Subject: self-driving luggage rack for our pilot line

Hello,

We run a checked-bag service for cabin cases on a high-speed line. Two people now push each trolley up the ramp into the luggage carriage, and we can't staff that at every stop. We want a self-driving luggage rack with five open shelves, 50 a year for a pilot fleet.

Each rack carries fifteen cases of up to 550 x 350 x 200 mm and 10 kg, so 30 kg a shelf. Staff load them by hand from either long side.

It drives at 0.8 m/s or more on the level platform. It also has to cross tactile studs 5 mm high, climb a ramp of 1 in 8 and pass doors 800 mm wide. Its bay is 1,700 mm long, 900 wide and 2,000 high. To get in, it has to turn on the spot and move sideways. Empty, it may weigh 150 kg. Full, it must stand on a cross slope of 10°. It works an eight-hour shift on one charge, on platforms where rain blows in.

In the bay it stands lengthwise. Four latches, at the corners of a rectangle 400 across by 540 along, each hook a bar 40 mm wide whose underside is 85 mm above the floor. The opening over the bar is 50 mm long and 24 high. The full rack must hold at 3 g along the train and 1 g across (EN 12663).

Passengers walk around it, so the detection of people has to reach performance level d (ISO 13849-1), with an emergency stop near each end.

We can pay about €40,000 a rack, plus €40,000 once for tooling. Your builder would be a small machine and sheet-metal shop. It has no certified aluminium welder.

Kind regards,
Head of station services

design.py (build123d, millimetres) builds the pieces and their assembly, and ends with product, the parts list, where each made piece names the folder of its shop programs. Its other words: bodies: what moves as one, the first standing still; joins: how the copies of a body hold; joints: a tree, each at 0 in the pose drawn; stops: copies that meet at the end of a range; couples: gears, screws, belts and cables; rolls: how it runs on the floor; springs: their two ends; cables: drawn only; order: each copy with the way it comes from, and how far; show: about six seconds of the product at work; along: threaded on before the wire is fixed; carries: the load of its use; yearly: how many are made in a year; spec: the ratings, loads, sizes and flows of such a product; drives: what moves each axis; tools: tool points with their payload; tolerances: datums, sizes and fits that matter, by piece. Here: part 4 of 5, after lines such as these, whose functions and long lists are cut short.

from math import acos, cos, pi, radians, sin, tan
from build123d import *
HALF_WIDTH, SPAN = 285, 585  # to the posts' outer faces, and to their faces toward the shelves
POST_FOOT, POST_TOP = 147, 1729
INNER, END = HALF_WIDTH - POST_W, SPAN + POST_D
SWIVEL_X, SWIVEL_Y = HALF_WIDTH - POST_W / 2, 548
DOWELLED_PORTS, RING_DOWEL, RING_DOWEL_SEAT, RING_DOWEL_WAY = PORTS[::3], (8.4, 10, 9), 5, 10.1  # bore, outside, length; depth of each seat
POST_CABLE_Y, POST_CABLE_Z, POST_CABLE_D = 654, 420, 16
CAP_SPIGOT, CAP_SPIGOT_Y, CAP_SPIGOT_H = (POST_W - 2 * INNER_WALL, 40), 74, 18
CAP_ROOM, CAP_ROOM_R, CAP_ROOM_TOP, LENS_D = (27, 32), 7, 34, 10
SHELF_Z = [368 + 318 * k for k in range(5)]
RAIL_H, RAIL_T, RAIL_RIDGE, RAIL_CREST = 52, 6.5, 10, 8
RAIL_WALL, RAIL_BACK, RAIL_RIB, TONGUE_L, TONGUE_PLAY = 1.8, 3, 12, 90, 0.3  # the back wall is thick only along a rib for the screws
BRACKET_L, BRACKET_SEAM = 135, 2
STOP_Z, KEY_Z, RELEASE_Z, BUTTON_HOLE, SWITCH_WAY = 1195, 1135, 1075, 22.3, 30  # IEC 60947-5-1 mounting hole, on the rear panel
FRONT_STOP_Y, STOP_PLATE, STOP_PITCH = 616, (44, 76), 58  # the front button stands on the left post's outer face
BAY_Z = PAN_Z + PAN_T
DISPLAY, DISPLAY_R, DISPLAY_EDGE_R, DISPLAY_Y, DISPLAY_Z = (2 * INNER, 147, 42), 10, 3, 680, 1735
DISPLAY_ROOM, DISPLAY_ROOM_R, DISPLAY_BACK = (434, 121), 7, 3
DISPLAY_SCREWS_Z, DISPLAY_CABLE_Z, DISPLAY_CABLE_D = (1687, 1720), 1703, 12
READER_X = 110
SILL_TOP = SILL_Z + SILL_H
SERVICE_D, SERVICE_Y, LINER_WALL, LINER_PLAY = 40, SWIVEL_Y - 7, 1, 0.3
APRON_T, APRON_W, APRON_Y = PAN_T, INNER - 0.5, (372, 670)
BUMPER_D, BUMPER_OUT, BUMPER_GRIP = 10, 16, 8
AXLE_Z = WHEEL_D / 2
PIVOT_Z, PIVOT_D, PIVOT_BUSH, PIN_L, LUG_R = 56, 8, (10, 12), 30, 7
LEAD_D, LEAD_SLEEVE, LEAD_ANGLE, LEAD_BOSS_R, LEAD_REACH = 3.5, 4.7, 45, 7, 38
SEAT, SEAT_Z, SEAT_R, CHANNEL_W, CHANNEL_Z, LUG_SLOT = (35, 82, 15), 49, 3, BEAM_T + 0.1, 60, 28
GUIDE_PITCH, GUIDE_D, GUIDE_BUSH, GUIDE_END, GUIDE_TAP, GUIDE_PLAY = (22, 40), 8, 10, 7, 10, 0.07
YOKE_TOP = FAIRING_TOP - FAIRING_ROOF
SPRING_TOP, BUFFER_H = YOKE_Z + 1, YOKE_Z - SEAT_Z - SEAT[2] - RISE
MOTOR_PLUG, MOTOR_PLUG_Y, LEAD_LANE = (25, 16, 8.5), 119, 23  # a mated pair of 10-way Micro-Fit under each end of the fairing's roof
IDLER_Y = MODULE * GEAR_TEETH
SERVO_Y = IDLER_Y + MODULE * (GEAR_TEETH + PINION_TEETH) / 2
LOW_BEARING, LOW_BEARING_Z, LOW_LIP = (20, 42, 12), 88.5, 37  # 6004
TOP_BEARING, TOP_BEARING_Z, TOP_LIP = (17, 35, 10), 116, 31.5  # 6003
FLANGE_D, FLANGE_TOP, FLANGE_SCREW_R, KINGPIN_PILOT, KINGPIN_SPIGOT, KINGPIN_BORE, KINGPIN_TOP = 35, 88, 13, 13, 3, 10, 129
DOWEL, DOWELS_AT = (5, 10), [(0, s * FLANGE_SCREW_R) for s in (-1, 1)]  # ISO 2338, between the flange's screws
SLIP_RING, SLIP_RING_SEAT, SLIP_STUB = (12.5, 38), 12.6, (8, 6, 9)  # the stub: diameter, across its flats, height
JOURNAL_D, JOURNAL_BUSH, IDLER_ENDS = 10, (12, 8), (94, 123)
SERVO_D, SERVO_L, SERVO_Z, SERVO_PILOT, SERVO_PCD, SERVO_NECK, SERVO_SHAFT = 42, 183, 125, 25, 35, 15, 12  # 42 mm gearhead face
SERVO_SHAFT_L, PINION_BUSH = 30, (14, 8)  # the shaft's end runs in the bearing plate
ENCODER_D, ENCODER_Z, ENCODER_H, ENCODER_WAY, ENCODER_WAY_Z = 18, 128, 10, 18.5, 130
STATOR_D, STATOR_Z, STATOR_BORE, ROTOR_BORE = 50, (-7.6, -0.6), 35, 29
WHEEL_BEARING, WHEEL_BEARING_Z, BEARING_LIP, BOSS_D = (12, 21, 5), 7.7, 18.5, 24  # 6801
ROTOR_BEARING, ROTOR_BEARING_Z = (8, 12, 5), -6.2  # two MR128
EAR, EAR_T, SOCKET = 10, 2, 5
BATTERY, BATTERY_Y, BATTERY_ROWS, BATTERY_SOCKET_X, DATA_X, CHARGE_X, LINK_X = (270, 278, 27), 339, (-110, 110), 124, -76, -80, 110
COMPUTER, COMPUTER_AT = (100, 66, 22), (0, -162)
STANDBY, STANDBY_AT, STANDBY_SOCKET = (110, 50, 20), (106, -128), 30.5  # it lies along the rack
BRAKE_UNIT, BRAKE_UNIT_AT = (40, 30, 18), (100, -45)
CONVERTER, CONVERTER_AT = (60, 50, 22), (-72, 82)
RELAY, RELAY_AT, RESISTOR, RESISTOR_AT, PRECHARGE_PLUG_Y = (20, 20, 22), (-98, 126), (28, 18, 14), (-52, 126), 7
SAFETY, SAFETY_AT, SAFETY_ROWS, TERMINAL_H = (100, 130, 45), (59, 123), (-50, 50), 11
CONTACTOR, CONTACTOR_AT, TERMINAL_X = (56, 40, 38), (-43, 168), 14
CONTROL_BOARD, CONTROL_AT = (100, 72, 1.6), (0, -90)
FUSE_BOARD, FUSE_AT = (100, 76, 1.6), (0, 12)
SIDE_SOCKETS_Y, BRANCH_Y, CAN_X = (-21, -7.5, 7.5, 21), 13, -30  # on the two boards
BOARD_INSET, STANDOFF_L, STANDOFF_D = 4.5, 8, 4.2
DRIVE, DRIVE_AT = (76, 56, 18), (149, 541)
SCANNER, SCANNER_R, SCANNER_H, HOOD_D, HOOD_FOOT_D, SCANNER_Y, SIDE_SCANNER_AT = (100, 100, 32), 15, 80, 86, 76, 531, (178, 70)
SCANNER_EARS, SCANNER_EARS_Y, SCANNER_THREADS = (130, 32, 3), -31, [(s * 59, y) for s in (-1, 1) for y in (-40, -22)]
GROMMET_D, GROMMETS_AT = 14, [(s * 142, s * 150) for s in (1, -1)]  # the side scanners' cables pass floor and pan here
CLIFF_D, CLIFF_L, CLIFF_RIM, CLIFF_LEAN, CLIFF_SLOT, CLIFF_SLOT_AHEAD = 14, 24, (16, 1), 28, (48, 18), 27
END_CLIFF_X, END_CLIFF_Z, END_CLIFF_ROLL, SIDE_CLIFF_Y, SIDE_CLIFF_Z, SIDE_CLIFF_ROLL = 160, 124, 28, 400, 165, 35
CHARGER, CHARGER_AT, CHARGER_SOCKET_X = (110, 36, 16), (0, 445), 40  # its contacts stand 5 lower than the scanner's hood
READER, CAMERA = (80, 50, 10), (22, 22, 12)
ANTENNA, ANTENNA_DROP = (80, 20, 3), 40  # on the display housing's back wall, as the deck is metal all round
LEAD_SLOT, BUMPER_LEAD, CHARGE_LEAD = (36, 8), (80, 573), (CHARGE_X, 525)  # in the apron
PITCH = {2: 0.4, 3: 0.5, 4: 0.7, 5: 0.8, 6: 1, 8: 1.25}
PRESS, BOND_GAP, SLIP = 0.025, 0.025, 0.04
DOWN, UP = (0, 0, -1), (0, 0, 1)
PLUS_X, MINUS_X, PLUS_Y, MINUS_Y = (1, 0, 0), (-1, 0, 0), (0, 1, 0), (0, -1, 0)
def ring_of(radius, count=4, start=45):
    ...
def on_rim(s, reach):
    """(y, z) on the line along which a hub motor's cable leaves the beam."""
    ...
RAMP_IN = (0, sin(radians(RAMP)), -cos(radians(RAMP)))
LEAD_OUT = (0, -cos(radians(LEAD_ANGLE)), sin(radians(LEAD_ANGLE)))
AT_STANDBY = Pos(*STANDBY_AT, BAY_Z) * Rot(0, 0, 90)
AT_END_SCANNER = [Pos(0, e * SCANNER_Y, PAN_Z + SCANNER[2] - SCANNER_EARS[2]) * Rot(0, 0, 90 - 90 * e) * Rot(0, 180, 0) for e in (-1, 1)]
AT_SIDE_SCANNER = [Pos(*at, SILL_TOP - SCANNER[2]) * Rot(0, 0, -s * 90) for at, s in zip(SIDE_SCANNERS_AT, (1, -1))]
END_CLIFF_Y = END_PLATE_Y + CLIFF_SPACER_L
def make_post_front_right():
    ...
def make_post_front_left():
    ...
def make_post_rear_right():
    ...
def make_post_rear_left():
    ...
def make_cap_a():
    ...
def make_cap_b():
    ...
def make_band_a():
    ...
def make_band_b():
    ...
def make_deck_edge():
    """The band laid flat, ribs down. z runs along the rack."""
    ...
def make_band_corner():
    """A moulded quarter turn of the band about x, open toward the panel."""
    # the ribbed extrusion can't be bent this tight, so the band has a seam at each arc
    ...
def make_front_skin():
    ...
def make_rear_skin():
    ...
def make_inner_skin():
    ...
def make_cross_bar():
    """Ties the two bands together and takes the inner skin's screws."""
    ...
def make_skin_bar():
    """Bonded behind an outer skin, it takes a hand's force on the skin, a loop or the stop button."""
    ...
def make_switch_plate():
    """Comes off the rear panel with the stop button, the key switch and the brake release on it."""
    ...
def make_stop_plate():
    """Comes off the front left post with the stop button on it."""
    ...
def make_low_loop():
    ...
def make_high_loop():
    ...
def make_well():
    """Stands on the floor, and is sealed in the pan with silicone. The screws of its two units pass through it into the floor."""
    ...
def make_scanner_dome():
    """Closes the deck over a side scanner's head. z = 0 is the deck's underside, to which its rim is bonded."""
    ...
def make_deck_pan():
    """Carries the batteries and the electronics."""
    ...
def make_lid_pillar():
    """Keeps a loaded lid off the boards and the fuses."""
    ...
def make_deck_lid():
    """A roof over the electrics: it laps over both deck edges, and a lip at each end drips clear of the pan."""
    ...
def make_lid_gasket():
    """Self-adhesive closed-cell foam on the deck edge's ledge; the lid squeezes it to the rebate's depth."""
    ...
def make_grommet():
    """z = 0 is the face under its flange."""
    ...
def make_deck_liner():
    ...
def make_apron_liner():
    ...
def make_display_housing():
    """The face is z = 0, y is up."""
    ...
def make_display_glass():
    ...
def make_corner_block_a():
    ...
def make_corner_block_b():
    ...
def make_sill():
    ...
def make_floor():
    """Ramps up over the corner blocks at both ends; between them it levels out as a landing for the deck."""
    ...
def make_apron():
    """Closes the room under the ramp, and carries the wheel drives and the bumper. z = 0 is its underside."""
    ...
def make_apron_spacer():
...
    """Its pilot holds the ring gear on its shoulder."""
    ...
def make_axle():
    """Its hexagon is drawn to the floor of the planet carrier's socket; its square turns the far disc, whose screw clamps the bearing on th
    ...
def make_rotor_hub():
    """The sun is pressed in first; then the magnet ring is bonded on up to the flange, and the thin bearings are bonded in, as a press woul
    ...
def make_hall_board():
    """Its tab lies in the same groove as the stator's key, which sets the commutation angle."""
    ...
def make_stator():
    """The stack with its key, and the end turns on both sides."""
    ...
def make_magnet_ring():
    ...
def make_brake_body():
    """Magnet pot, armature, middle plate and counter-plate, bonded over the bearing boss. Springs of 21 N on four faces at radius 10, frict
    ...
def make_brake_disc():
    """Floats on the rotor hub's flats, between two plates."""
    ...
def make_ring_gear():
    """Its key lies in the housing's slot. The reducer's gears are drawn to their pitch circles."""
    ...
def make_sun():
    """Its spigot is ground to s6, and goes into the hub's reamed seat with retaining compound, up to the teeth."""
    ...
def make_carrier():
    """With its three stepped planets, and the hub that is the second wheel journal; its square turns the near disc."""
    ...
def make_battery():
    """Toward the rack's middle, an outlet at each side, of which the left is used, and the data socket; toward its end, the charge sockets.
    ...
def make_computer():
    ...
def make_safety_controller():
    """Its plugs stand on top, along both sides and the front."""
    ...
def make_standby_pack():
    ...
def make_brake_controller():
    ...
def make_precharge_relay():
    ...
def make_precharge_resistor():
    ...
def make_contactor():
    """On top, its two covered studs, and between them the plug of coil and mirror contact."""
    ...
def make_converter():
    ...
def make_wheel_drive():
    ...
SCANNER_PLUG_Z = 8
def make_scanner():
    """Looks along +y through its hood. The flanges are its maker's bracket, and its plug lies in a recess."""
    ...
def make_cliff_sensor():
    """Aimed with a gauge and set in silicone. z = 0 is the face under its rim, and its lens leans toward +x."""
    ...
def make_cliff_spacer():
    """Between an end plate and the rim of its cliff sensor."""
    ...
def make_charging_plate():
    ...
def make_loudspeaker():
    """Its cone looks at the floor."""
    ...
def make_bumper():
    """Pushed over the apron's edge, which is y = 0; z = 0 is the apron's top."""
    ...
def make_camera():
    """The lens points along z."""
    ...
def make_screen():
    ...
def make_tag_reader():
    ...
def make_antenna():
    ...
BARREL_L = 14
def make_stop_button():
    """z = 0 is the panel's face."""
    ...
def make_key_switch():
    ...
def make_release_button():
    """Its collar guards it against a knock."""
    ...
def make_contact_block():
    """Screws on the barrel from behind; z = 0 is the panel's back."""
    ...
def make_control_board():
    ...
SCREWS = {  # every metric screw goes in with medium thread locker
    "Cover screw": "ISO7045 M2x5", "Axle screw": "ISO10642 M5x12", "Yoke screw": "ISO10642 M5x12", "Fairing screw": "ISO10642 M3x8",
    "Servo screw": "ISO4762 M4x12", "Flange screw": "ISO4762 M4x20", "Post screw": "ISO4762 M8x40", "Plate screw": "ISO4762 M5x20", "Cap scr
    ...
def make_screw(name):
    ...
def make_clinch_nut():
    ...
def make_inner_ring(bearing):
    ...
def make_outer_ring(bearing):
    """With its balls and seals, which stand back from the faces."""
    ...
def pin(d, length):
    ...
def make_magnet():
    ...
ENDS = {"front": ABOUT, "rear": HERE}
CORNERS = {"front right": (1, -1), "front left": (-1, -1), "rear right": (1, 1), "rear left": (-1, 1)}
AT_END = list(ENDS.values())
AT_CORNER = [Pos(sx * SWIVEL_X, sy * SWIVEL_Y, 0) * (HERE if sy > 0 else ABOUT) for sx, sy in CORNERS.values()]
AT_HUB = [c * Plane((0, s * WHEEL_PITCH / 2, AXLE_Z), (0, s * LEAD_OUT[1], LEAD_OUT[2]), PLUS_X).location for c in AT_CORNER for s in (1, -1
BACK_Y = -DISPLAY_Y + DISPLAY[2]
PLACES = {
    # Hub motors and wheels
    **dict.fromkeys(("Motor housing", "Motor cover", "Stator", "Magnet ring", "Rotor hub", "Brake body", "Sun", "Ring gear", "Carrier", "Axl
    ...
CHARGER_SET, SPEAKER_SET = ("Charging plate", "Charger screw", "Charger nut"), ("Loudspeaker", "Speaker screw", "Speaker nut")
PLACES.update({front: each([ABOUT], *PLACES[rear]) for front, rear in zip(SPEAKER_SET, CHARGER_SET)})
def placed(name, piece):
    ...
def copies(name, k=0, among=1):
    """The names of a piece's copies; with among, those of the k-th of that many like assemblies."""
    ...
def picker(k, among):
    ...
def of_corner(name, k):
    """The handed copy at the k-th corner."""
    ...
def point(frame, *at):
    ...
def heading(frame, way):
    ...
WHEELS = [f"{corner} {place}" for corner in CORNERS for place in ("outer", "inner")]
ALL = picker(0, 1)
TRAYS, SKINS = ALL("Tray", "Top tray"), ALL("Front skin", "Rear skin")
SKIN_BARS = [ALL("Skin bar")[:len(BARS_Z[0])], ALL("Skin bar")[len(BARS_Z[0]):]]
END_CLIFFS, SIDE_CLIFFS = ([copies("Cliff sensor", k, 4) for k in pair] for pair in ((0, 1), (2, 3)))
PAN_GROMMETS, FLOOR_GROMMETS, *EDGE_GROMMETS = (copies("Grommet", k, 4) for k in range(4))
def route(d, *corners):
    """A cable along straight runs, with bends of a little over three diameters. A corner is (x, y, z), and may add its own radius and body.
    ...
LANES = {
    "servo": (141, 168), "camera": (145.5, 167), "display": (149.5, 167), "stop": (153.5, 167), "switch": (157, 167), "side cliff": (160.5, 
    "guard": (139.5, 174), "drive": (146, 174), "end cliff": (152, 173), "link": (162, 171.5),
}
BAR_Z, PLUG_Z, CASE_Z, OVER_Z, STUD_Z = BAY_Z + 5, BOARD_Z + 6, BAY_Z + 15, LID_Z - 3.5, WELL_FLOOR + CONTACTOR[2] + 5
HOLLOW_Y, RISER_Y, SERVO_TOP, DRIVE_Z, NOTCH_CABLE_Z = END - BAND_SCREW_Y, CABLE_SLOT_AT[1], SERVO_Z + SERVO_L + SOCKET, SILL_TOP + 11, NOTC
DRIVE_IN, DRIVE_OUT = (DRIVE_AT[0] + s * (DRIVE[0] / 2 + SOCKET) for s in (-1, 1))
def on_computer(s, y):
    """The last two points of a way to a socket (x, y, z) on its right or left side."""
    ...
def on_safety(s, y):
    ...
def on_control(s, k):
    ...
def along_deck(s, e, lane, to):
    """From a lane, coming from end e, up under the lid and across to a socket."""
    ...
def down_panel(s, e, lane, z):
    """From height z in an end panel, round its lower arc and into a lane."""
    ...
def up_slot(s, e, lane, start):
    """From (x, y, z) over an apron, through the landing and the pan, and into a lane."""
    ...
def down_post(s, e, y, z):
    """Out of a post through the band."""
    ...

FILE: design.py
# Rails: 38.4 V from the two packs in parallel, 18 A on a ramp and 58 A peak, through the contactor to the fuse board, and there a branch
#   of 15 A for each corner. The precharge relay puts the resistor across the contactor for the 0.3 s before that closes, and opens again.
#   24 V, 4.4 A, from the converter on the contactor's pack side, to the control board, which feeds the safety controller (and through it
#   scanners, cliff sensors, coils and brakes), the computer (cameras, screen, tag reader, loudspeaker) and its own 3.3 V.
# A corner's cable carries its branch, CAN, both torque-off lines and the brake pair, to its wheel drive and its steering servo.
# Each hub motor with its Hall board and brake: a lead of loose PTFE cores, potted in the beam, to a plug in the fairing's end, on to the
#   slip ring (two ways a phase, 5.8 A peak for 2 s), and from there to an axis of the wheel drive. The swivel encoder plugs into the wheel drive;
#   straight ahead is taught once, against a straight-edge on the tyres.
# The twelve brake coils have a rail of their own, which no motor can feed: 24 V through the safety controller's two relay contacts, a
#   diode on the control board and the brake controller, which pulls them in with 6 A and holds them with 12 V, 3 A.
# Every stop drops both torque-off lines and opens the brake rail. The full rack then stops from 0.91 m/s in 270 on the level and 350 down
#   1 in 8, or 510 on linings of friction 0.25, with 0.16 s of reaction. The eight wheels' speeds, compared, and the four swivel angles
#   reach the safety controller by CANopen Safety; it picks the scanners' fields by them, and stops a rack that is too fast for its field.
# Four scanners look all round, 130 above the floor. A warning field of 1,500 slows the rack. The protective field is 650 deep in the way
#   of travel; at 0.3 m/s, in doors, on ramps and sideways, it is 200 deep and 50 beside the rack, and covers steering to 15 degrees.
#   A larger swing is made at a standstill, with 130 clear all round, past the fairings' sweep of 107.
# A field or a cliff sensor stops the rack only while it is tripped; 2 s after it clears, or away from it, the rack drives on by itself.
#   The loudspeaker warns for 2 s before the rack moves off or swings a bogie, and all the while that it runs on its short field.
#   A stop button, a bumper, a missing heartbeat or a brake rail that stays live also drops the contactor, and latches until the key resets it.
# A cliff sensor fits a line through its points: a slope to 1 in 7 is floor; a step of over 20, up or down, or no echo, is a stop. So the
#   end ones also stop for a foot in the wheels' track. The bumpers guard only the slot between the corner blocks, at a crawl.
# The safety controller's 28 inputs: scanners 8, cliff sensors 8, stop buttons 4, bumpers 4, and mirror contact, brake rail, heartbeat, reset.
#   Its outputs: torque-off 2, field set 4, contactor, precharge relay, and the relay output for the brakes.
# Hand release: with the key at release, both stop buttons out and the release button held, the standby pack or the converter feeds the
#   brake controller. The control board cuts that when the bus passes 15 V: with the contactor shut, or once the wheels make 0.5 m/s.
#   The steering brakes open too, so a fork over the wheels sets each bogie straight; the rack then rolls with about 100 N.
# The key switch turns the converter on by its enable wire. The charging plate goes to both packs' charge inlets, whose blocking diodes
#   keep its pads dead; each pack reports charge and cell temperature to the computer.
# Every cable ends in a latching plug and is tied every 150 mm along deck and panels; their plugs and ties aren't drawn
cables = []
for k, ((name, (s, e)), frame) in enumerate(zip(CORNERS.items(), AT_CORNER)):
    x, y, branch = s * SWIVEL_X, e * SWIVEL_Y, (s * FUSE_BOARD[0] / 2, FUSE_AT[1] + BRANCH_Y * e, PLUG_Z)
    on_seat, plug_z = SEAT_Z + SEAT[2] + 2.5, YOKE_TOP - MOTOR_PLUG[2] / 2
    on = lambda body, *points: [(*point(frame, *p), 3 * LEAD_D, f"{name} {body}") for p in points]
    for w in (-1, 1):  # each lead passes between a guide post and a buffer, and runs beside the tyre to its half of the plug
        to_plug = lambda side: on("swivel", *[(side * u, w * MOTOR_PLUG_Y, plug_z) for u in (LEAD_LANE, MOTOR_PLUG[0] / 2 - 0.1)])
        in_groove = on("rocker", *[(LEAD_Z, *on_rim(w, reach)) for reach in (STATOR_D / 2, (on_seat - AXLE_Z) / LEAD_OUT[2])])
        cables.append(route(LEAD_D, *in_groove, *on("suspension", (LEAD_Z, w * 9.5, on_seat), (w * (LEAD_LANE - 1), w * 9.5, on_seat)), *to_plug(w)))
        in_kingpin = on("swivel", (-1.8 * w, w, KINGPIN_TOP - SLIP_RING[1]))
        cables.append(route(LEAD_D, *in_kingpin, *on("suspension", (-1.8 * w, w, on_seat), (w * (1 - LEAD_LANE), w * 21, on_seat)), *to_plug(-w)))
    out_of_notch = lambda at: [(s * 224, at, NOTCH_CABLE_Z), (s * 202, at, DRIVE_Z), (s * DRIVE_OUT, at, DRIVE_Z)]
    cables.append(route(4, (x - s * SLIP_STUB[1] / 2, y - e, NOTCH_CABLE_Z), *out_of_notch(y - e)))
    past_stub = [(x, y + e * (IDLER_Y - ENCODER_D / 2), NOTCH_CABLE_Z - 2), (x, y + e * 20, NOTCH_CABLE_Z - 2), (x - s * 12, y + e * 4, NOTCH_CABLE_Z)]
    cables.append(route(2.5, *past_stub, *out_of_notch(y + e * 4)))
    to_branch = lambda lane: [(s * LANES[lane][0], branch[1], LANES[lane][1]), branch]
    cables.append(route(6, (s * DRIVE_IN, e * (RISER_Y - 6), DRIVE_Z), *up_slot(s, e, "drive", (87, RISER_Y - 2, DRIVE_Z)), *to_branch("drive")))
    servo = y + e * (SERVO_Y + 6)  # the loop in the post pays out the 240 by which the servo comes down
    loop_in_post = [(x, servo, SERVO_TOP), (x, servo, 335), (x + 12 * s, e * 605, 400), (x + 12 * s, e * 605, 570), (x + 2 * s, e * 653, 570)]
    cables.append(route(5, *loop_in_post, down_post(s, e, 653, POST_CABLE_Z - 4)[0], *down_panel(s, e, "servo", POST_CABLE_Z - 4), *to_branch("servo")))
    camera = (x, y + e * CAP_SPIGOT_Y)
    in_post = [(*camera, POST_TOP + CAP_ROOM_TOP - CAMERA[2]), (*camera, 1600), (x - 4 * s, e * 650, 1500), (x - 4 * s, e * 650, POST_CABLE_Z + 3)]
    cables.append(route(3, *in_post, down_post(s, e, 650, POST_CABLE_Z + 3)[1], *down_panel(s, e, "camera", POST_CABLE_Z + 3), *along_deck(s, e, "camera", on_computer(s, 28 * e))))
    back, over_drive = END_CLIFF_Y - CLIFF_L, SILL_TOP + DRIVE[2] + 3
    from_end = [(END_CLIFF_X, back, END_CLIFF_Z), (END_CLIFF_X, back - 8, END_CLIFF_Z + 1), (END_CLIFF_X - 12, back - 8, over_drive)]
    riser = up_slot(s, e, "end cliff", (110, RISER_Y + 3, over_drive))
    cables.append(route(2.5, *[(s * u, e * v, z) for u, v, z in from_end], *riser, *along_deck(s, e, "end cliff", on_safety(s, 16 + 36 * e))))
    from_side = [(s * u, e * SIDE_CLIFF_Y, SIDE_CLIFF_Z) for u in (INNER - CLIFF_L, LANES["side cliff"][0])]
    cables.append(route(2.5, *from_side, *along_deck(s, e, "side cliff", on_safety(s, 16 + 32 * e))))

UNDER_APRON, SCANNER_PLUG = SILL_TOP - APRON_T - LINER_WALL - 2, (SOCKET - SCANNER[0] / 2, SCANNER_EARS_Y, SCANNER_PLUG_Z)
for e, scanner in zip((-1, 1), AT_END_SCANNER):
    x, y, z = point(scanner, *SCANNER_PLUG)
    cables.append(route(4, (x, y, z), (e * 95, y, z), (e * LANES["guard"][0], y, LANES["guard"][1]), *along_deck(e, e, "guard", on_safety(e, 16 + 40 * e))))
    under = [(e * BUMPER_LEAD[0], e * (APRON_Y[1] - BUMPER_GRIP), UNDER_APRON), *up_slot(e, e, "display", (*BUMPER_LEAD, UNDER_APRON))]
    cables.append(route(3, *under, *along_deck(e, e, "display", on_safety(e, 16 + 28 * e))))
for s, scanner, (x, y) in zip((1, -1), AT_SIDE_SCANNER, GROMMETS_AT):
    start, to = point(scanner, *SCANNER_PLUG), on_safety(s, 12 + 15 * s)
    across = [(x, y, OVER_Z), *to] if s > 0 else [(x, y, LANES["guard"][1]), *along_deck(s, s, "guard", to)]
    cables.append(route(4, start, (x, y, start[2]), *across))

DISPLAY_LEAD = [(190, -POST_CABLE_Y, DISPLAY_CABLE_Z), (SWIVEL_X + 8, -POST_CABLE_Y, DISPLAY_CABLE_Z), (SWIVEL_X + 8, -POST_CABLE_Y, POST_CABLE_Z + 4)]
ANTENNA_LEAD = [(x, BACK_Y - DISPLAY_BACK - ANTENNA[2] / 2, DISPLAY_Z - ANTENNA_DROP) for x in (ANTENNA[0] / 2, 160)]
ANTENNA_LEAD += [(x, -POST_CABLE_Y - 1, z) for x, z in ((190, DISPLAY_CABLE_Z - 3), (SWIVEL_X + 4, DISPLAY_CABLE_Z - 3), (SWIVEL_X + 4, POST_CABLE_Z))]
SCREEN_BACK, STOP_BLOCK_X, SWITCH_R = 16 - DISPLAY_Y, 18 - HALF_WIDTH, 14
BATTERY_IN, BATTERY_OUT = (BATTERY_Y + s * (BATTERY[1] / 2 + SOCKET) for s in (-1, 1))
FUSE_FRONT, FUSE_BACK = (FUSE_AT[1] + s * FUSE_BOARD[1] / 2 for s in (-1, 1))
PACK_STUD, BUS_STUD = (CONTACTOR_AT[0] + s * TERMINAL_X for s in (-1, 1))
STUD_FRONT, SAFETY_FRONT = CONTACTOR_AT[1] - CONTACTOR[1] / 2 + SOCKET, SAFETY_AT[1] - SAFETY[1] / 2 + SOCKET
BRAKE_IN, BRAKE_OUT = ((BRAKE_UNIT_AT[0] - BRAKE_UNIT[0] / 2 - SOCKET, BRAKE_UNIT_AT[1] + s * 9, PLUG_Z) for s in (-1, 1))
CONVERTER_FRONT, CONVERTER_BACK = (CONVERTER_AT[1] + s * (CONVERTER[1] / 2 + SOCKET) for s in (-1, 1))

RELAY_SIDE, RELAY_BACK, RELAY_Z = RELAY_AT[0] + RELAY[0] / 2 + SOCKET, RELAY_AT[1] + RELAY[1] / 2 + SOCKET, BAY_Z + 18
RESISTOR_IN, RESISTOR_OUT = ((RESISTOR_AT[0] + s * (RESISTOR[0] / 2 + SOCKET), RESISTOR_AT[1] - PRECHARGE_PLUG_Y, BAY_Z + 10) for s in (-1, 1))
THROUGH_APRON = [(-CHARGER_SOCKET_X, CHARGER_AT[1] + CHARGER[1] / 2 + SOCKET, 106), (-CHARGER_SOCKET_X, 480, 106), (CHARGE_X, 495, 106), (CHARGE_X, 512, 106), (CHARGE_X, 540, 121)]
LINK = [(LINK_X, BATTERY_OUT, BAR_Z), (LINK_X, 561, BAR_Z), (LANES["link"][0], 561, LANES["link"][1])]


def from_front_stop(y, z, lane):
    """Down the post from the contact block, and out through the band."""
    x, block_y = 4 - SWIVEL_X, y + POST_CABLE_Y - FRONT_STOP_Y
    return [(STOP_BLOCK_X, block_y, STOP_Z - SWITCH_R), (STOP_BLOCK_X, block_y, STOP_Z - 100), (x, y, 600), (x, y, z), *down_panel(-1, -1, lane, z)]


def to_control(k):
    """From under the lid down to a socket on the control board's left side."""
    x, y, z = on_control(-1, k)
    return [(x - 45, y, OVER_Z), (x - 12, y, z), (x, y, z)]


cables += [
    # Display, antenna and switches; each stop button's third pole lies in the release button's loop
    route(4, (-READER_X - READER[0] / 2, SCREEN_BACK, DISPLAY_Z - 18), (-165, SCREEN_BACK, DISPLAY_Z - 18),
          *[(-x, y, z) for x, y, z in DISPLAY_LEAD], *down_panel(-1, -1, "display", POST_CABLE_Z + 4), *along_deck(-1, -1, "display", on_computer(-1, -20))),
    route(3, (READER_X + READER[0] / 2, BACK_Y - 8, DISPLAY_Z - 18), (165, BACK_Y - 8, DISPLAY_Z - 18), *DISPLAY_LEAD,
          *down_panel(1, -1, "display", POST_CABLE_Z + 4), *along_deck(1, -1, "display", on_computer(1, -20))),
    route(2.5, *ANTENNA_LEAD, *down_panel(1, -1, "stop", POST_CABLE_Z), *along_deck(1, -1, "stop", on_computer(1, -24))),
    route(3, *from_front_stop(-655, POST_CABLE_Z, "stop"), *along_deck(-1, -1, "stop", on_safety(-1, -29))),
    route(3, *from_front_stop(-651, POST_CABLE_Z, "switch"), *along_deck(-1, -1, "switch", to_control(0))),
    route(3, (SWITCH_R, HOLLOW_Y, STOP_Z), *down_panel(1, 1, "stop", STOP_Z), *along_deck(1, 1, "stop", on_safety(1, 40))),
    route(3, (-SWITCH_R, HOLLOW_Y, STOP_Z), (-30, HOLLOW_Y - 5, STOP_Z), (-30, HOLLOW_Y - 5, RELEASE_Z + 4), (-SWITCH_R, HOLLOW_Y, RELEASE_Z + 4)),
    route(4, (-SWITCH_R, HOLLOW_Y, KEY_Z), *down_panel(-1, 1, "display", KEY_Z), *along_deck(-1, 1, "display", to_control(1))),
    route(3, (-SWITCH_R, HOLLOW_Y, RELEASE_Z), *down_panel(-1, 1, "switch", RELEASE_Z), *along_deck(-1, 1, "switch", to_control(2))),
    # Loudspeaker, charging, and the packs' data
    route(3, *[(-x, -y, z) for x, y, z in THROUGH_APRON], *up_slot(1, -1, "switch", (*BUMPER_LEAD, 121)), *along_deck(1, -1, "switch", on_computer(1, -15))),
    route(5, *THROUGH_APRON, (CHARGE_X, 568, 121), (CHARGE_X, 568, BAY_Z + 12), (CHARGE_X, BATTERY_OUT, BAY_Z + 12)),
    route(5, *LINK, *[(x, -y, z) for x, y, z in reversed(LINK)]),
    route(3, (-DATA_X, -BATTERY_IN, RELAY_Z), (-DATA_X, COMPUTER_AT[1] - 10, CASE_Z), on_computer(1, -10)[1]),
    route(3, (DATA_X, BATTERY_IN, RELAY_Z), (DATA_X, 182, RELAY_Z), (-114, 182, CASE_Z), (-114, 130, PLUG_Z), (-114, COMPUTER_AT[1] + 10, PLUG_Z), on_computer(-1, 10)[1]),
    # Power
    *[route(7, (-BATTERY_SOCKET_X, e * BATTERY_IN, BAR_Z), (-BATTERY_SOCKET_X, CONTACTOR_AT[1] + 5 * e, BAR_Z), (PACK_STUD - TERMINAL_X / 2, CONTACTOR_AT[1] + 5 * e, STUD_Z)) for e in (-1, 1)],
    route(8, (BUS_STUD, STUD_FRONT, STUD_Z), (BUS_STUD, 142, STUD_Z), (0, 100, STUD_Z), (0, FUSE_BACK, PLUG_Z)),
    route(4, (PACK_STUD, STUD_FRONT, STUD_Z + 3), (PACK_STUD, 140, RELAY_Z), (CONVERTER_AT[0] - 4, 122, RELAY_Z), (CONVERTER_AT[0] - 4, CONVERTER_BACK, RELAY_Z)),
    route(4, (CONVERTER_AT[0] - 22, CONVERTER_FRONT, BAR_Z), (CONVERTER_AT[0] - 22, on_control(-1, 3)[1], BAR_Z), on_control(-1, 3)),
    route(4, on_control(1, 1), point(AT_STANDBY, STANDBY_SOCKET, STANDBY[1] / 2 + SOCKET, 11)),
    route(2.5, (PACK_STUD - TERMINAL_X / 2, STUD_FRONT + 3, STUD_Z + 4), (RELAY_AT[0], STUD_FRONT + 3, RELAY_Z), (RELAY_AT[0], RELAY_BACK, RELAY_Z)),
    route(2.5, (RELAY_SIDE, RESISTOR_IN[1], RELAY_Z - 2), RESISTOR_IN),
    route(2.5, RESISTOR_OUT, (-12, RESISTOR_OUT[1], BAR_Z), (-12, STUD_FRONT + 4, STUD_Z), (BUS_STUD + TERMINAL_X / 2, STUD_FRONT + 4, STUD_Z)),
    # Brake rail and torque-off
    route(3, on_control(1, 3), (57, on_control(1, 3)[1], PLUG_Z), (68, BRAKE_IN[1], PLUG_Z), BRAKE_IN),
    route(3, BRAKE_OUT, (-CAN_X, BRAKE_OUT[1], PLUG_Z), (-CAN_X, FUSE_FRONT, PLUG_Z)),
    route(3, (CAN_X, FUSE_BACK, PLUG_Z), (CAN_X, 66, PLUG_Z + 3), (-8, 66, OVER_Z), *on_safety(-1, -57)),
    # Coils, the mirror contact, and the links between the controllers
    route(3, (*CONTACTOR_AT, STUD_Z), (*CONTACTOR_AT, OVER_Z), (-10, CONTACTOR_AT[1], OVER_Z), *on_safety(-1, 36)),
    route(2.5, (RELAY_SIDE, RELAY_AT[1] + PRECHARGE_PLUG_Y, RELAY_Z + 2), (-60, RELAY_AT[1] + PRECHARGE_PLUG_Y, OVER_Z), *on_safety(-1, 10)),
    route(4, on_control(1, 2), (64, on_control(1, 2)[1], PLUG_Z + 2), (64, -50, OVER_Z), (64, SAFETY_FRONT, OVER_Z)),
    route(3, on_computer(1, 10)[1], (75, COMPUTER_AT[1] + 10, CASE_Z + 3), (75, -110, OVER_Z), (75, SAFETY_FRONT, OVER_Z)),
    route(4, on_control(1, 0), (76, on_control(1, 0)[1], PLUG_Z), (76, COMPUTER_AT[1] + 19, CASE_Z), on_computer(1, 19)[1]),
    route(4, (CAN_X, CONTROL_AT[1] + CONTROL_BOARD[1] / 2, PLUG_Z), (CAN_X, FUSE_FRONT, PLUG_Z)),
]

# ---------------------------------------------------------------- order of assembly


def put(pieces, way=None, travel=40):
    return {"put": pieces} if way is None else {"put": pieces, "from": list(way), "travel": travel}


def from_sides(pieces, *last_moves):
    """Brought in from the open sides, each on its own side, and then set straight."""
    side = lambda copy: PLACES[copy.split("-")[0]][int(copy.split("-")[1]) - 1].position.X > 0
    ways = [([c for c in pieces if side(c) == right], 200 if right else -200) for right in (True, False)]
    return [{"put": some, "path": [*map(list, last_moves), [reach, 0, 0]]} for some, reach in ways if some]


def group(name, steps, way=None, travel=40):
    """Built aside, then put in as one."""
    return [{"group": name, "steps": steps}, put([f"@{name}"], way, travel)]


def hub_motor_steps(k):
    """Built and run on the bench; the leads, with their plug, drop into the housing's open slot."""
    own = picker(k, 8)
    out, back = heading(AT_HUB[k], UP), heading(AT_HUB[k], DOWN)
    rings = [list(pair) for pair in zip(own("Wheel bearing inner"), own("Wheel bearing outer"))]
    rotor = [put(own("Rotor hub")), put(own("Sun"), out), put(own("Magnet ring"), back), put(own("Rotor bearing inner", "Rotor bearing outer"), back)]
    return [
        put(own("Motor housing")), put(rings[0], out), put(own("Hall board"), out), put(own("Axle"), out),
        put(own("Brake body", "Brake disc"), out), put(own("Stator"), out), put(own("Lead sleeve"), out),
        *group(f"{WHEELS[k]} rotor", rotor, out), put(own("Ring gear", "Carrier"), out),
        *group(f"{WHEELS[k]} cover", [put(own("Motor cover")), put(rings[1], back)], out),
        put(own("Cover screw"), out),
    ]


def wheel_steps(k):
    own, ways = picker(k, 8), [heading(AT_HUB[k], way) for way in (UP, DOWN)]
    steps = group(f"{WHEELS[k]} motor", hub_motor_steps(k), ways[0])
    for disc, tyre, screw, way in zip(own("Wheel disc"), own("Tyre"), own("Axle screw"), ways):
        steps += [*group(f"tyred {disc}", [put([disc]), put([tyre], way)], way), put([screw], way)]
    return steps


def bogie_steps(k):
    own, name = picker(k, 4), list(CORNERS)[k]
    bushes = [put([bush], heading(AT_CORNER[k], way)) for bush, way in zip(own("Rocker bush"), (PLUS_X, MINUS_X))]
    return [
        put(own("Beam")), *wheel_steps(2 * k), *wheel_steps(2 * k + 1),
        *group(f"{name} seat", [put(own("Spring seat")), *bushes, put(own("Guide bush"), UP), put(own("Buffer"), UP)], UP),
        put(own("Rocker pin"), PLUS_X), put(own("Spring"), UP),
    ]


def gear_train_steps(k):
    """Kingpin, gear and idler are put together on the bearing plate, in full view."""
    own, name = picker(k, 4), list(CORNERS)[k]
    return [
        put(own("Bearing plate")), put(own("Lower bearing inner", "Lower bearing outer"), DOWN), put(own("Idler bush")[:1] + own("Pinion bush"), UP),
        *group(f"{name} kingpin", [put(own("Kingpin")), put(own("Yoke dowel"), DOWN)], DOWN, 60), put(own("Steering gear"), UP),
        *group(f"{name} idler", [put(own("Idler")), put(own("Magnet holder"), UP), put(own("Encoder magnet"), UP)], UP),
    ]


def corner_steps(k):
    own, name = picker(k, 4), list(CORNERS)[k]
    inward = (-CORNERS[name][0], 0, 0)
    yoke = [put(own("Yoke")), put(own("Guide post", "Cable bush"), DOWN), put(own("Fairing"), UP, 60), put(own("Fairing screw"), UP)]
    yoke += [{"put": [plug], "path": [[0, 0, -5], [0, -w * CORNERS[name][1] * 10, 0], [0, 0, -40]]} for plug, w in zip(own("Motor plug"), (1, -1))]
    servo = [put(own("Servo case", "Servo shaft")), put(own("Servo flange"), DOWN), put(own("Servo screw"), DOWN), put(own("Pinion"), DOWN)]
    return [
        put([of_corner("Corner block", k)]), put(own("Upper bearing inner", "Upper bearing outer"), UP), put(own("Idler bush")[1:], UP), put(own("Swivel encoder"), UP),
        put(own("Post dowel"), UP), put([f"Post {name}-1"], UP), put(own("Post screw"), DOWN, 100),
        *group(f"{name} servo", servo, DOWN, 240), put(own("Flange screw"), DOWN, 60),
        *group(f"{name} gear train", gear_train_steps(k), DOWN, 60), put(own("Plate screw"), DOWN), put(own("Circlip"), UP),
        *group(f"{name} yoke", yoke, DOWN), put(own("Yoke screw"), DOWN, 60), *group(f"{name} bogie", bogie_steps(k), DOWN, 60), put(own("Drop screw"), DOWN, 60),
        put([of_corner("Band", k)], inward), put(own("Band corner"), inward), put(own("Band screw"), inward, 100), put(own("Cable sleeve"), inward, 100),
        *group(f"{name} cap", [put([of_corner("Cap", k)]), put(own("Camera"), DOWN, 60)], UP), put(own("Cap screw"), inward),
    ]


def end_frame_steps(k):
    own, (right, left) = picker(k, 2), list(CORNERS)[2 * k:2 * k + 2]
    out, inward = heading(AT_END[k], PLUS_Y), heading(AT_END[k], MINUS_Y)
    blocks, screws, sleeves = ALL("Contact block"), ALL("Display screw"), ALL("Display sleeve")
    fittings = [put(SKIN_BARS[k], inward)] + [put(ALL("Low loop", "High loop"), out), put(ALL("Loop screw"), inward)] * (k == 0)
    steps = [
        *group(f"{right} leg", corner_steps(2 * k)), put(own("Cross bar"), MINUS_X), *group(f"{left} leg", corner_steps(2 * k + 1), MINUS_X),
        *group(f"{SKINS[k]} with fittings", [put([SKINS[k]]), *fittings], out, 120), put(own("Inner skin"), inward, 80), put(own("Skin screw"), inward),
    ]
    if k == 0:
        steps += [
            put(["Display housing-1"], out, 60), put(screws[:2] + sleeves[:1], MINUS_X), put(screws[2:] + sleeves[1:], PLUS_X),
            put(["Tag reader-1", "Antenna-1"], out), *group("screen", [put(["Display glass-1"]), put(["Screen-1"], inward)], out),
            *group("front stop", [put(["Stop plate-1"]), put(["Stop button-1"], MINUS_X), put(blocks[:1], PLUS_X)], MINUS_X), put(ALL("Stop plate screw"), MINUS_X),
        ]
    else:
        switches = [put(["Switch plate-1"]), put(["Stop button-2", "Key switch-1", "Release button-1"], out), put(blocks[1:], inward)]
        steps += [*group("switches", switches, out), put(ALL("Switch screw"), out)]
    return steps


def shelf_steps(k):
    """A tray comes in from the side on the slant, and is levelled on a trestle; the top one comes from above. Then its rails go on."""
    own, name = picker(k, 5), f"tray {k + 1}"
    slant = {"turn": {"at": [0, -350, SHELF_Z[k] - RAIL_H / 2], "axis": list(PLUS_X), "angle": 26}, "path": [[0, 40, 0], [620, 0, 0]]}
    lined = {"group": name, "steps": [put([TRAYS[k]]), put(own("Shelf rib"), UP), put(own("Shelf mat"), UP)]}
    steps = [lined, {"put": [f"@{name}"], **slant} if TRAYS[k] in ALL("Tray") else put([f"@{name}"], UP, 220)]
    for side, (rail, s) in enumerate(zip(own("Shelf rail"), (1, -1))):
        front, rear = own("Bracket")[side::2]
        on_side = lambda *names: picker(2 * k + side, 10)(*names)
        parts = [put([rail]), put([front], MINUS_Y, TONGUE_L + 20), put([rear], PLUS_Y, TONGUE_L + 20), put(on_side("Tongue screw"), (-s, 0, 0))]
        steps += [*group(f"{rail} with brackets", parts, (s, 0, 0), 60), *from_sides(on_side("Tray screw", "Tray end screw"), (-60 * s, 0, 0), (0, 0, 110))]
    return steps + from_sides(own("Bracket screw")[:4], (0, BRACKET_L, 0)) + from_sides(own("Bracket screw")[4:], (0, -BRACKET_L, 0))


def apron_steps(k):
    own = picker(k, 2)
    slung, screws, nuts = map(ALL, (SPEAKER_SET, CHARGER_SET)[k])
    cases = [put(own("Wheel drive"), UP), put(own("Case screw"), UP)]
    fittings = [put(own("Apron nut", "Apron liner"), DOWN), put(nuts, UP)]
    return [put(own("Apron")), *fittings, *cases, put(own("Bumper"), heading(AT_END[k], PLUS_Y)), put(slung, DOWN), put(screws, DOWN), put(own("Apron spacer"), UP)]


def deck_edge_steps(k):
    out, inward = (PLUS_X, MINUS_X)[k], (MINUS_X, PLUS_X)[k]
    return group(f"deck edge {k + 1}", [put(copies("Deck edge", k, 2)), put(SIDE_CLIFFS[k], out), put(EDGE_GROMMETS[k], inward)], out)


def service_steps(k):
    """Slip rings and their stays go in last, through the floor's holes, as they do in service."""
    own = picker(k, 2)
    rings = [put(picker(2 * k + n, 4)("Slip ring case", "Slip ring stub"), UP, 70) for n in (0, 1)]
    return [*rings, put(own("Slip ring stay"), UP), put(own("Stay screw"), UP)]


deck_steps = [
    put(["Deck pan-1"]), put(ALL("Standoff", "Bay nut"), DOWN), put(ALL("Lid pillar", "Scanner nut") + PAN_GROMMETS, UP), put(ALL("Pillar screw"), DOWN),
    *deck_edge_steps(0), *deck_edge_steps(1), put(ALL("Pan screw", "Scanner dome"), DOWN),
    put(ALL("Battery", "Computer", "Standby pack", "Brake controller", "Converter", "Precharge relay", "Precharge resistor"), UP), put(ALL("Bay screw"), UP),
    put(ALL("Control board", "Fuse board"), UP), put(ALL("Board screw"), UP),
]
order = [
    *group("front frame", end_frame_steps(0)), put(ALL("Sill"), PLUS_Y, 80), put(["Floor-1"], PLUS_Y, 200),
    put(ALL("Striker") + FLOOR_GROMMETS, DOWN), put(ALL("Striker screw"), DOWN),
    *group("deck", deck_steps, UP, 100), put(ALL("Deck screw"), DOWN), put(ALL("Deck liner", "Well"), UP),
    put(ALL("Safety controller", "Contactor"), UP, 60), put(ALL("Well screw"), UP, 60),
    *group("rear frame", end_frame_steps(1), PLUS_Y, 300), put(ALL("Sill screw"), UP),
    put(ALL("Scanner"), DOWN, 90), put(ALL("Scanner screw"), DOWN),
]
for k, end in enumerate(ENDS):
    own = picker(k, 2)
    order += [*service_steps(k), *from_sides(own("Ramp screw", "Service plug"), (0, 70 * (1 - 2 * k) * RAMP_IN[1], -70 * RAMP_IN[2]))]
    order += [put(own("End plate"), DOWN), *[put(pieces, heading(AT_END[k], PLUS_Y), 100) for pieces in (own("Cliff spacer"), END_CLIFFS[k])]]
    order += [*group(f"{end} apron", apron_steps(k), DOWN, 60), put(own("Apron screw", "Spacer screw"), DOWN, 50)]
# the harness is plugged and tested in the open deck, before the lid and the shelves go on
order += [put(ALL("Lid gasket"), UP), {"put": ["Deck lid-1"], "path": [[0, 0, 40], [500, 0, 0]]}, put(ALL("Lid screw"), UP)]
order += [step for k in range(5) for step in shelf_steps(k)]

# ---------------------------------------------------------------- pieces

WHITE, BLACK, SILVER, GRAPHITE = "#eef1f6 paint", "#1c2027 paint", "#e9ecf0 paint", "#2b313c paint"
PROFILE, PLATE_ALU, SHEET_ALU, STRONG_ALU, ALLOY_STEEL = "aluminium 6063-T6", "aluminium 6061-T6", "aluminium 5052-H32", "aluminium 7075-T6", "alloy steel 42CrMo4"
MADE = {
    **dict.fromkeys((*(f"Post {name}" for name in CORNERS), "Shelf rail", "Sill"), (PROFILE, WHITE)),
    **dict.fromkeys(("Band A", "Band B", "Deck edge", "Shelf rib"), (PROFILE, BLACK)),
    **dict.fromkeys(("Cap A", "Cap B"), ("PC", "#262b36 plastic")),
    **dict.fromkeys(("Corner block A", "Corner block B"), (PLATE_ALU, WHITE)),
    **dict.fromkeys(("Front skin", "Rear skin", "Inner skin"), (SHEET_ALU, SILVER)),
    **dict.fromkeys(("Tray", "Top tray", "Floor", "Apron", "Deck pan", "Deck lid", "Switch plate", "Stop plate"), (SHEET_ALU, BLACK)),
    **dict.fromkeys(("Low loop", "High loop"), ("PA12", GRAPHITE)),
    **dict.fromkeys(("Deck liner", "Apron liner", "Well", "Scanner dome"), ("PA12", "black plastic")),
    **dict.fromkeys(("Steering gear", "Idler", "Pinion"), ("case-hardening steel 16MnCr5", "steel")),
    **dict.fromkeys(("Kingpin", "Guide post", "Axle", "Beam", "Yoke"), (ALLOY_STEEL, "blackened steel")),
    **dict.fromkeys(("Motor housing", "Motor cover"), (PLATE_ALU, "dark grey aluminium")),
    **dict.fromkeys(("Bearing plate", "Servo flange", "Apron spacer", "Cross bar", "Skin bar", "Lid pillar"), (PLATE_ALU, "aluminium")),
    **dict.fromkeys(("Spring seat", "Rotor hub"), (STRONG_ALU, "aluminium")),
    **dict.fromkeys(("Hall board", "Control board", "Fuse board"), ("FR4", "green plastic")),
    "Bracket": ("aluminium A356", WHITE), "Shelf mat": ("rubber EPDM", "black rubber"), "Band corner": ("ABS", "#1c2027 plastic"), "Fairing": ("PA12", WHITE),
    "Display housing": ("ABS", WHITE), "Display glass": ("acrylic", "#2c3648 plastic"), "End plate": ("acrylic", "#0c0e12 plastic"),
    "Striker": ("structural steel S355", "zinc steel"), "Slip ring stay": (SHEET_ALU, "aluminium"), "Lid gasket": ("foam", "black rubber"),
    "Spring": ("spring steel", "steel"), "Wheel disc": (STRONG_ALU, GRAPHITE), "Tyre": ("TPU", "#23272e plastic"), "Magnet holder": ("brass C360", "brass"),
}


def unit(name, grams, finish="black plastic", material="ABS", **more):
    return {"bought": name, "grams": grams, "finish": finish, "material": material, **more}


def thread(d, pitch, start, end, male=False):
    return {"male": male, "d": d, "pitch": pitch, "from": start, "to": end}


MOTOR = "frameless brushless motor 50 x 10, 38 V 70 W 3500 rpm 0.19 N m"
REDUCER = "stepped planetary reducer set 14:1, module 0.4, 51 x 7, made to order"
BRAKE = "spring-applied twin-disc brake 28 x 11, 12 V 3 W, pulled in at 24 V, 0.3 N m, made to order"
SERVO = "servo gearmotor 42 mm, 38 V 100 W 0.22 N m, four stages 243:1, 40 N m, splined shaft, with encoder, driver with two-channel torque-off, and a 12 V 3 W brake on its own pair"
CAPSULE = "capsule slip ring 12.5 x 38, 24 ways of 2 A"
BARREL = [thread(22, 1, (0, 0, 0), (0, 0, -BARREL_L), male=True)]
BOUGHT = {
    **{name: {"bought": size} for name, size in SCREWS.items()},
    **{name: {"bought": SCREWS[name], "finish": "blackened steel"} for name in ("Axle screw", "Lid screw", "Sill screw", "Ramp screw", "Skin screw", "Pan screw")},
    "Bracket screw": {"bought": SCREWS["Bracket screw"], "finish": WHITE},
    **{f"{name} bearing {ring}": {"bought": size} for name, size in (("Wheel", "BEARING 6801"), ("Lower", "BEARING 6004"), ("Upper", "BEARING 6003")) for ring in ("inner", "outer")},
    **{f"Rotor bearing {ring}": unit("ball bearing pair MR128, 8 x 12 x 5", grams, "steel", "bearing steel 100Cr6") for ring, grams in (("inner", 0.6), ("outer", 1))},
    "Stator": unit(MOTOR, 52, "copper", "electrical steel M270-35A"), "Magnet ring": unit(MOTOR, 17, "steel", "steel C45"),
    "Ring gear": unit(REDUCER, 26, "steel", ALLOY_STEEL), "Sun": unit(REDUCER, 1.3, "steel", ALLOY_STEEL), "Carrier": unit(REDUCER, 25, "steel", ALLOY_STEEL),
    "Brake body": unit(BRAKE, 23, "blackened steel", "steel C45"), "Brake disc": unit(BRAKE, 1.5, "steel", "steel C45"),
    "Servo case": unit(SERVO, 1100, "black paint", PLATE_ALU, threads=[thread(4, PITCH[4], (x, y, 0), (x, y, 10)) for x, y in ring_of(SERVO_PCD / 2)]),
    "Servo shaft": unit(SERVO, 40, "steel", ALLOY_STEEL),
    "Slip ring case": unit(CAPSULE, 12, material="PA6"), "Slip ring stub": unit(CAPSULE, 2, material="PA6"),
    "Swivel encoder": unit("absolute magnetic encoder 18 mm, 14 bit, 5 V", 7, "aluminium", PLATE_ALU),
    "Encoder magnet": {"bought": "MAGNET 6x2.5"}, "Rocker pin": {"bought": f"ISO2338 {PIVOT_D}x{PIN_L}"}, "Standoff": {"bought": f"STANDOFF M3x{STANDOFF_L}"},
    "Yoke dowel": {"bought": f"ISO2338 {DOWEL[0]}x{DOWEL[1]}"},
    "Post dowel": unit("ring dowel 8.4 x 10 r6 x 9", 1.6, "steel", "steel C45"),
    "Motor plug": unit("latching in-line plug pair, 10 ways of 7 A", 6, material="PA6"),
    **dict.fromkeys(("Bay nut", "Apron nut", "Charger nut", "Speaker nut", "Scanner nut"), {"bought": "CLINCH M4"}),
    "Service plug": unit("blanking plug for a 40 mm hole", 9, "black rubber", "rubber EPDM"),
    "Grommet": unit("split grommet for a 14 mm hole", 0.5, "black rubber", "rubber EPDM"),
    "Lead sleeve": unit("nylon sleeving 3.7 x 4.7, cut to length", 0.09, material="PA6"),
    "Display sleeve": unit("nylon conduit 10 x 12, cut to length", 0.8, material="PA6"),
    "Buffer": {"bought": f"FOOT 10x{BUFFER_H:g}"},
    "Circlip": unit("circlip DIN 471 17 x 1", 1, "blackened steel", "spring steel", flexible=True),
    "Cable bush": unit("nylon bush 10 x 13 x 4", 0.25, material="PA6"),
    "Cliff spacer": unit("nylon spacer 14 x 16 x 16", 0.9, material="PA6"),
    "Cable sleeve": unit("nylon conduit 14 x 16, cut to length", 3.5, material="PA6"),
    "Rocker bush": unit("plain bush ISO 4379, 8 x 10 x 12", 3, "bronze", "phosphor bronze"),
    "Guide bush": unit("plain bush ISO 4379, 8 x 10 x 15", 3.7, "bronze", "phosphor bronze"),
    "Idler bush": unit("plain bush ISO 4379, 10 x 12 x 8", 2.4, "bronze", "phosphor bronze"),
    "Pinion bush": unit("plain bush ISO 4379, 12 x 14 x 8", 2.8, "bronze", "phosphor bronze"),
    "Battery": unit("lithium iron phosphate battery pack 38.4 V 12.5 Ah 40 A, with protection, thermistor, CAN, a fuse at each outlet and a blocking diode at its charge inlet", 4600, "blue plastic"),
    "Computer": unit("navigation computer 24 V 15 W, with radio, audio amplifier and inertial unit", 260, "aluminium", PLATE_ALU),
    "Safety controller": unit("safety controller 24 V 6 W, PL d, with 32 safe inputs, eight safe outputs, a relay output of two force-guided 6 A contacts in series, CANopen Safety and Ethernet", 450, "yellow plastic"),
    "Standby pack": unit("lithium iron phosphate standby pack 25.6 V 0.7 Ah, 10 A peak, with protection, thermistor and its own 24 V charger", 210, "blue plastic"),
    "Brake controller": unit("brake controller 24 V 8 A, which gives 24 V for 0.1 s and then 12 V, and switches off fast", 40),
    "Precharge relay": unit("DC relay 60 V 10 A, coil 24 V 0.5 W", 20),
    "Precharge resistor": unit("wirewound resistor 10 ohm 25 W, in an aluminium case", 15, "aluminium", PLATE_ALU),
    "Converter": unit("step-down DC converter 38 V to 24 V 250 W, with input fuse and enable input", 130, "aluminium", PLATE_ALU),
    "Contactor": unit("DC contactor 60 V 60 A, coil 24 V 3 W, with mirror contact", 170),
    "Wheel drive": unit("two-axis brushless servo drive 48 V 10 A, with two-channel torque-off, safe speed and angle by CANopen Safety, and through terminals for the brakes", 120, "dark grey aluminium", PLATE_ALU),
    "Scanner": unit("safety laser scanner 275 degrees, PL d, 24 V 4 W, with eight sets of protective and warning fields, an OSSD pair and automatic restart", 670),
    "Cliff sensor": unit("time-of-flight depth sensor 24 V 0.5 W, 8 x 8 points, with floor-profile evaluation and a pulsed fail-safe output", 12),
    "Charging plate": unit("two-pole charging contact plate 60 V 20 A", 90, "copper"),
    "Loudspeaker": unit("boxed loudspeaker 8 ohm 3 W, 85 dB at 1 m", 60),
    "Bumper": unit("pressure-sensitive safety edge 10 x 24, 461 long, with two break contacts", 90, "#2b313c rubber", "rubber EPDM"),
    "Camera": unit("fisheye camera module 5 V 1 W", 8),
    "Screen": unit("bar LCD 430 x 118 with controller, 24 V 12 W", 620),
    "Tag reader": unit("UHF tag reader 5 V 2 W", 45),
    "Antenna": unit("self-adhesive WLAN antenna 2.4 and 5 GHz, with RG316 lead and RP-SMA plug", 6),
    "Stop button": unit("emergency stop button head 22 mm, 40 mm mushroom", 35, "red plastic", "PA6", threads=BARREL),
    "Key switch": unit("key switch head 22 mm, off, release, run and reset", 40, "chrome", "zinc", threads=BARREL),
    "Release button": unit("push button head 22 mm, momentary, with guard collar", 20, "yellow plastic", "PA6", threads=BARREL),
    "Contact block": unit("contact block 22 mm, three poles, 24 V 6 A", 20, material="PA6", threads=[thread(22, 1, (0, 0, 0), (0, 0, -BARREL_L))]),
}

if __name__ == "__main__":
    assembly = Compound(children=[
        *placed("Motor housing", make_motor_housing()),  # Motor housing
        *placed("Motor cover", make_motor_cover()),  # Motor cover
        *placed("Stator", make_stator()),  # Stator
        *placed("Magnet ring", make_magnet_ring()),  # Magnet ring
        *placed("Rotor hub", make_rotor_hub()),  # Rotor hub
        *placed("Brake body", make_brake_body()),  # Brake body
        *placed("Brake disc", make_brake_disc()),  # Brake disc
        *placed("Sun", make_sun()),  # Sun
        *placed("Ring gear", make_ring_gear()),  # Ring gear
        *placed("Carrier", make_carrier()),  # Carrier
        *placed("Axle", make_axle()),  # Axle
        *placed("Lead sleeve", make_lead_sleeve()),  # Lead sleeve
        *placed("Hall board", make_hall_board()),  # Hall board
        *placed("Wheel bearing inner", make_inner_ring(WHEEL_BEARING)),  # Wheel bearing inner
        *placed("Wheel bearing outer", make_outer_ring(WHEEL_BEARING)),  # Wheel bearing outer
        *placed("Rotor bearing inner", make_inner_ring(ROTOR_BEARING)),  # Rotor bearing inner
        *placed("Rotor bearing outer", make_outer_ring(ROTOR_BEARING)),  # Rotor bearing outer
        *placed("Cover screw", make_screw("Cover screw")),  # Cover screw
        *placed("Wheel disc", make_wheel_disc()),  # Wheel disc
        *placed("Tyre", make_tyre()),  # Tyre
        *placed("Axle screw", make_screw("Axle screw")),  # Axle screw
        *placed("Beam", make_beam()),  # Beam
        *placed("Spring seat", make_spring_seat()),  # Spring seat
        *placed("Yoke", make_yoke()),  # Yoke
        *placed("Kingpin", make_kingpin()),  # Kingpin
        *placed("Cable bush", make_cable_bush()),  # Cable bush
        *placed("Fairing", make_fairing()),  # Fairing
        *placed("Steering gear", make_steering_gear()),  # Steering gear
        *placed("Bearing plate", make_bearing_plate()),  # Bearing plate
        *placed("Rocker bush", tube(PIVOT_D + SLIP, PIVOT_BUSH[0], 0, PIVOT_BUSH[1])),  # Rocker bush

        *placed("Rocker pin", pin(PIVOT_D, PIN_L)),  # Rocker pin
        *placed("Guide bush", tube(GUIDE_D, GUIDE_BUSH, 0, SEAT[2])),  # Guide bush
        *placed("Guide post", make_guide_post()),  # Guide post
        *placed("Drop screw", make_screw("Drop screw")),  # Drop screw
        *placed("Spring", make_spring()),  # Spring
        *placed("Buffer", make_buffer()),  # Buffer
        *placed("Yoke screw", make_screw("Yoke screw")),  # Yoke screw
        *placed("Yoke dowel", pin(*DOWEL)),  # Yoke dowel
        *placed("Motor plug", make_motor_plug()),  # Motor plug
        *placed("Fairing screw", make_screw("Fairing screw")),  # Fairing screw
        *placed("Corner block A", make_corner_block_a()),  # Corner block A
        *placed("Corner block B", make_corner_block_b()),  # Corner block B
        *placed("Lower bearing inner", make_inner_ring(LOW_BEARING)),  # Lower bearing inner
        *placed("Lower bearing outer", make_outer_ring(LOW_BEARING)),  # Lower bearing outer
        *placed("Upper bearing inner", make_inner_ring(TOP_BEARING)),  # Upper bearing inner
        *placed("Upper bearing outer", make_outer_ring(TOP_BEARING)),  # Upper bearing outer
        *placed("Circlip", make_circlip()),  # Circlip
        *placed("Slip ring case", make_slip_ring_case()),  # Slip ring case
        *placed("Slip ring stub", make_slip_ring_stub()),  # Slip ring stub
        *placed("Slip ring stay", make_slip_ring_stay()),  # Slip ring stay
        *placed("Stay screw", make_screw("Stay screw")),  # Stay screw
        *placed("Idler", make_idler()),  # Idler
        *placed("Idler bush", tube(JOURNAL_D, JOURNAL_BUSH[0], 0, JOURNAL_BUSH[1])),  # Idler bush
        *placed("Pinion bush", tube(SERVO_SHAFT + SLIP, PINION_BUSH[0], 0, PINION_BUSH[1])),  # Pinion bush
        *placed("Magnet holder", make_magnet_holder()),  # Magnet holder
        *placed("Encoder magnet", make_magnet()),  # Encoder magnet
        *placed("Swivel encoder", make_swivel_encoder()),  # Swivel encoder
        *placed("Pinion", make_pinion()),  # Pinion
        *placed("Servo case", make_servo_case()),  # Servo case
        *placed("Servo shaft", make_servo_shaft()),  # Servo shaft
        *placed("Servo screw", make_screw("Servo screw")),  # Servo screw
        *placed("Servo flange", make_servo_flange()),  # Servo flange
        *placed("Flange screw", make_screw("Flange screw")),  # Flange screw
        *placed("Plate screw", make_screw("Plate screw")),  # Plate screw
        *placed("Post front right", make_post_front_right()),  # Post front right
        *placed("Post front left", make_post_front_left()),  # Post front left
        *placed("Post rear right", make_post_rear_right()),  # Post rear right
        *placed("Post rear left", make_post_rear_left()),  # Post rear left
        *placed("Post screw", make_screw("Post screw")),  # Post screw
        *placed("Post dowel", tube(RING_DOWEL[0], RING_DOWEL[1] + PRESS, 0, RING_DOWEL[2])),  # Post dowel
        *placed("Cap A", make_cap_a()),  # Cap A
        *placed("Cap B", make_cap_b()),  # Cap B
        *placed("Camera", make_camera()),  # Camera
        *placed("Cap screw", make_screw("Cap screw")),  # Cap screw
        *placed("Band A", make_band_a()),  # Band A
        *placed("Band B", make_band_b()),  # Band B
        *placed("Band corner", make_band_corner()),  # Band corner
        *placed("Band screw", make_screw("Band screw")),  # Band screw
        *placed("Cable sleeve", make_cable_sleeve()),  # Cable sleeve
        *placed("Cross bar", make_cross_bar()),  # Cross bar
        *placed("Front skin", make_front_skin()),  # Front skin
        *placed("Rear skin", make_rear_skin()),  # Rear skin
        *placed("Inner skin", make_inner_skin()),  # Inner skin
        *placed("Skin screw", make_screw("Skin screw")),  # Skin screw
        *placed("Skin bar", make_skin_bar()),  # Skin bar
        *placed("Low loop", make_low_loop()),  # Low loop
        *placed("High loop", make_high_loop()),  # High loop
        *placed("Loop screw", make_screw("Loop screw")),  # Loop screw
        *placed("Switch plate", make_switch_plate()),  # Switch plate
        *placed("Switch screw", make_screw("Switch screw")),  # Switch screw
        *placed("Stop plate", make_stop_plate()),  # Stop plate
        *placed("Stop plate screw", make_screw("Stop plate screw")),  # Stop plate screw
        *placed("Stop button", make_stop_button()),  # Stop button
        *placed("Key switch", make_key_switch()),  # Key switch
        *placed("Release button", make_release_button()),  # Release button
        *placed("Contact block", make_contact_block()),  # Contact block
        *placed("Display housing", make_display_housing()),  # Display housing
        *placed("Display glass", make_display_glass()),  # Display glass
        *placed("Screen", make_screen()),  # Screen
        *placed("Tag reader", make_tag_reader()),  # Tag reader
        *placed("Antenna", make_antenna()),  # Antenna
        *placed("Display screw", make_screw("Display screw")),  # Display screw
        *placed("Display sleeve", make_display_sleeve()),  # Display sleeve
        *placed("Sill", make_sill()),  # Sill
        *placed("Floor", make_floor()),  # Floor
        *placed("Sill screw", make_screw("Sill screw")),  # Sill screw
        *placed("Ramp screw", make_screw("Ramp screw")),  # Ramp screw
        *placed("Service plug", make_service_plug()),  # Service plug
        *placed("Striker", make_striker()),  # Striker
        *placed("Striker screw", make_screw("Striker screw")),  # Striker screw
        *placed("Apron", make_apron()),  # Apron
        *placed("Apron nut", make_clinch_nut()),  # Apron nut
        *placed("Apron liner", make_apron_liner()),  # Apron liner
        *placed("Apron spacer", make_apron_spacer()),  # Apron spacer
        *placed("Apron screw", make_screw("Apron screw")),  # Apron screw
        *placed("Spacer screw", make_screw("Spacer screw")),  # Spacer screw
        *placed("End plate", make_end_plate()),  # End plate
        *placed("Bumper", make_bumper()),  # Bumper
        *placed("Wheel drive", make_wheel_drive()),  # Wheel drive
        *placed("Scanner", make_scanner()),  # Scanner
        *placed("Scanner screw", make_screw("Scanner screw")),  # Scanner screw
        *placed("Cliff sensor", make_cliff_sensor()),  # Cliff sensor
        *placed("Cliff spacer", make_cliff_spacer()),  # Cliff spacer
        *placed("Case screw", make_screw("Case screw")),  # Case screw
        *placed("Charging plate", make_charging_plate()),  # Charging plate
        *placed("Charger screw", make_screw("Charger screw")),  # Charger screw
        *placed("Charger nut", make_clinch_nut()),  # Charger nut
        *placed("Loudspeaker", make_loudspeaker()),  # Loudspeaker
        *placed("Speaker screw", make_screw("Speaker screw")),  # Speaker screw
        *placed("Speaker nut", make_clinch_nut()),  # Speaker nut
        *placed("Deck edge", make_deck_edge()),  # Deck edge
        *placed("Deck pan", make_deck_pan()),  # Deck pan
        *placed("Deck lid", make_deck_lid()),  # Deck lid
        *placed("Lid gasket", make_lid_gasket()),  # Lid gasket
        *placed("Grommet", make_grommet()),  # Grommet
        *placed("Scanner dome", make_scanner_dome()),  # Scanner dome
        *placed("Scanner nut", make_clinch_nut()),  # Scanner nut
        *placed("Well", make_well()),  # Well
        *placed("Well screw", make_screw("Well screw")),  # Well screw
        *placed("Deck liner", make_deck_liner()),  # Deck liner
        *placed("Pan screw", make_screw("Pan screw")),  # Pan screw
        *placed("Lid screw", make_screw("Lid screw")),  # Lid screw
        *placed("Deck screw", make_screw("Deck screw")),  # Deck screw
        *placed("Battery", make_battery()),  # Battery
        *placed("Computer", make_computer()),  # Computer
        *placed("Safety controller", make_safety_controller()),  # Safety controller
        *placed("Standby pack", make_standby_pack()),  # Standby pack
        *placed("Brake controller", make_brake_controller()),  # Brake controller
        *placed("Precharge relay", make_precharge_relay()),  # Precharge relay
        *placed("Precharge resistor", make_precharge_resistor()),  # Precharge resistor
        *placed("Converter", make_converter()),  # Converter
        *placed("Contactor", make_contactor()),  # Contactor
        *placed("Bay screw", make_screw("Bay screw")),  # Bay screw
        *placed("Lid pillar", make_lid_pillar()),  # Lid pillar
        *placed("Pillar screw", make_screw("Pillar screw")),  # Pillar screw
        *placed("Bay nut", make_clinch_nut()),  # Bay nut
        *placed("Standoff", tube(3, STANDOFF_D, 0, STANDOFF_L)),  # Standoff
        *placed("Control board", make_control_board()),  # Control board
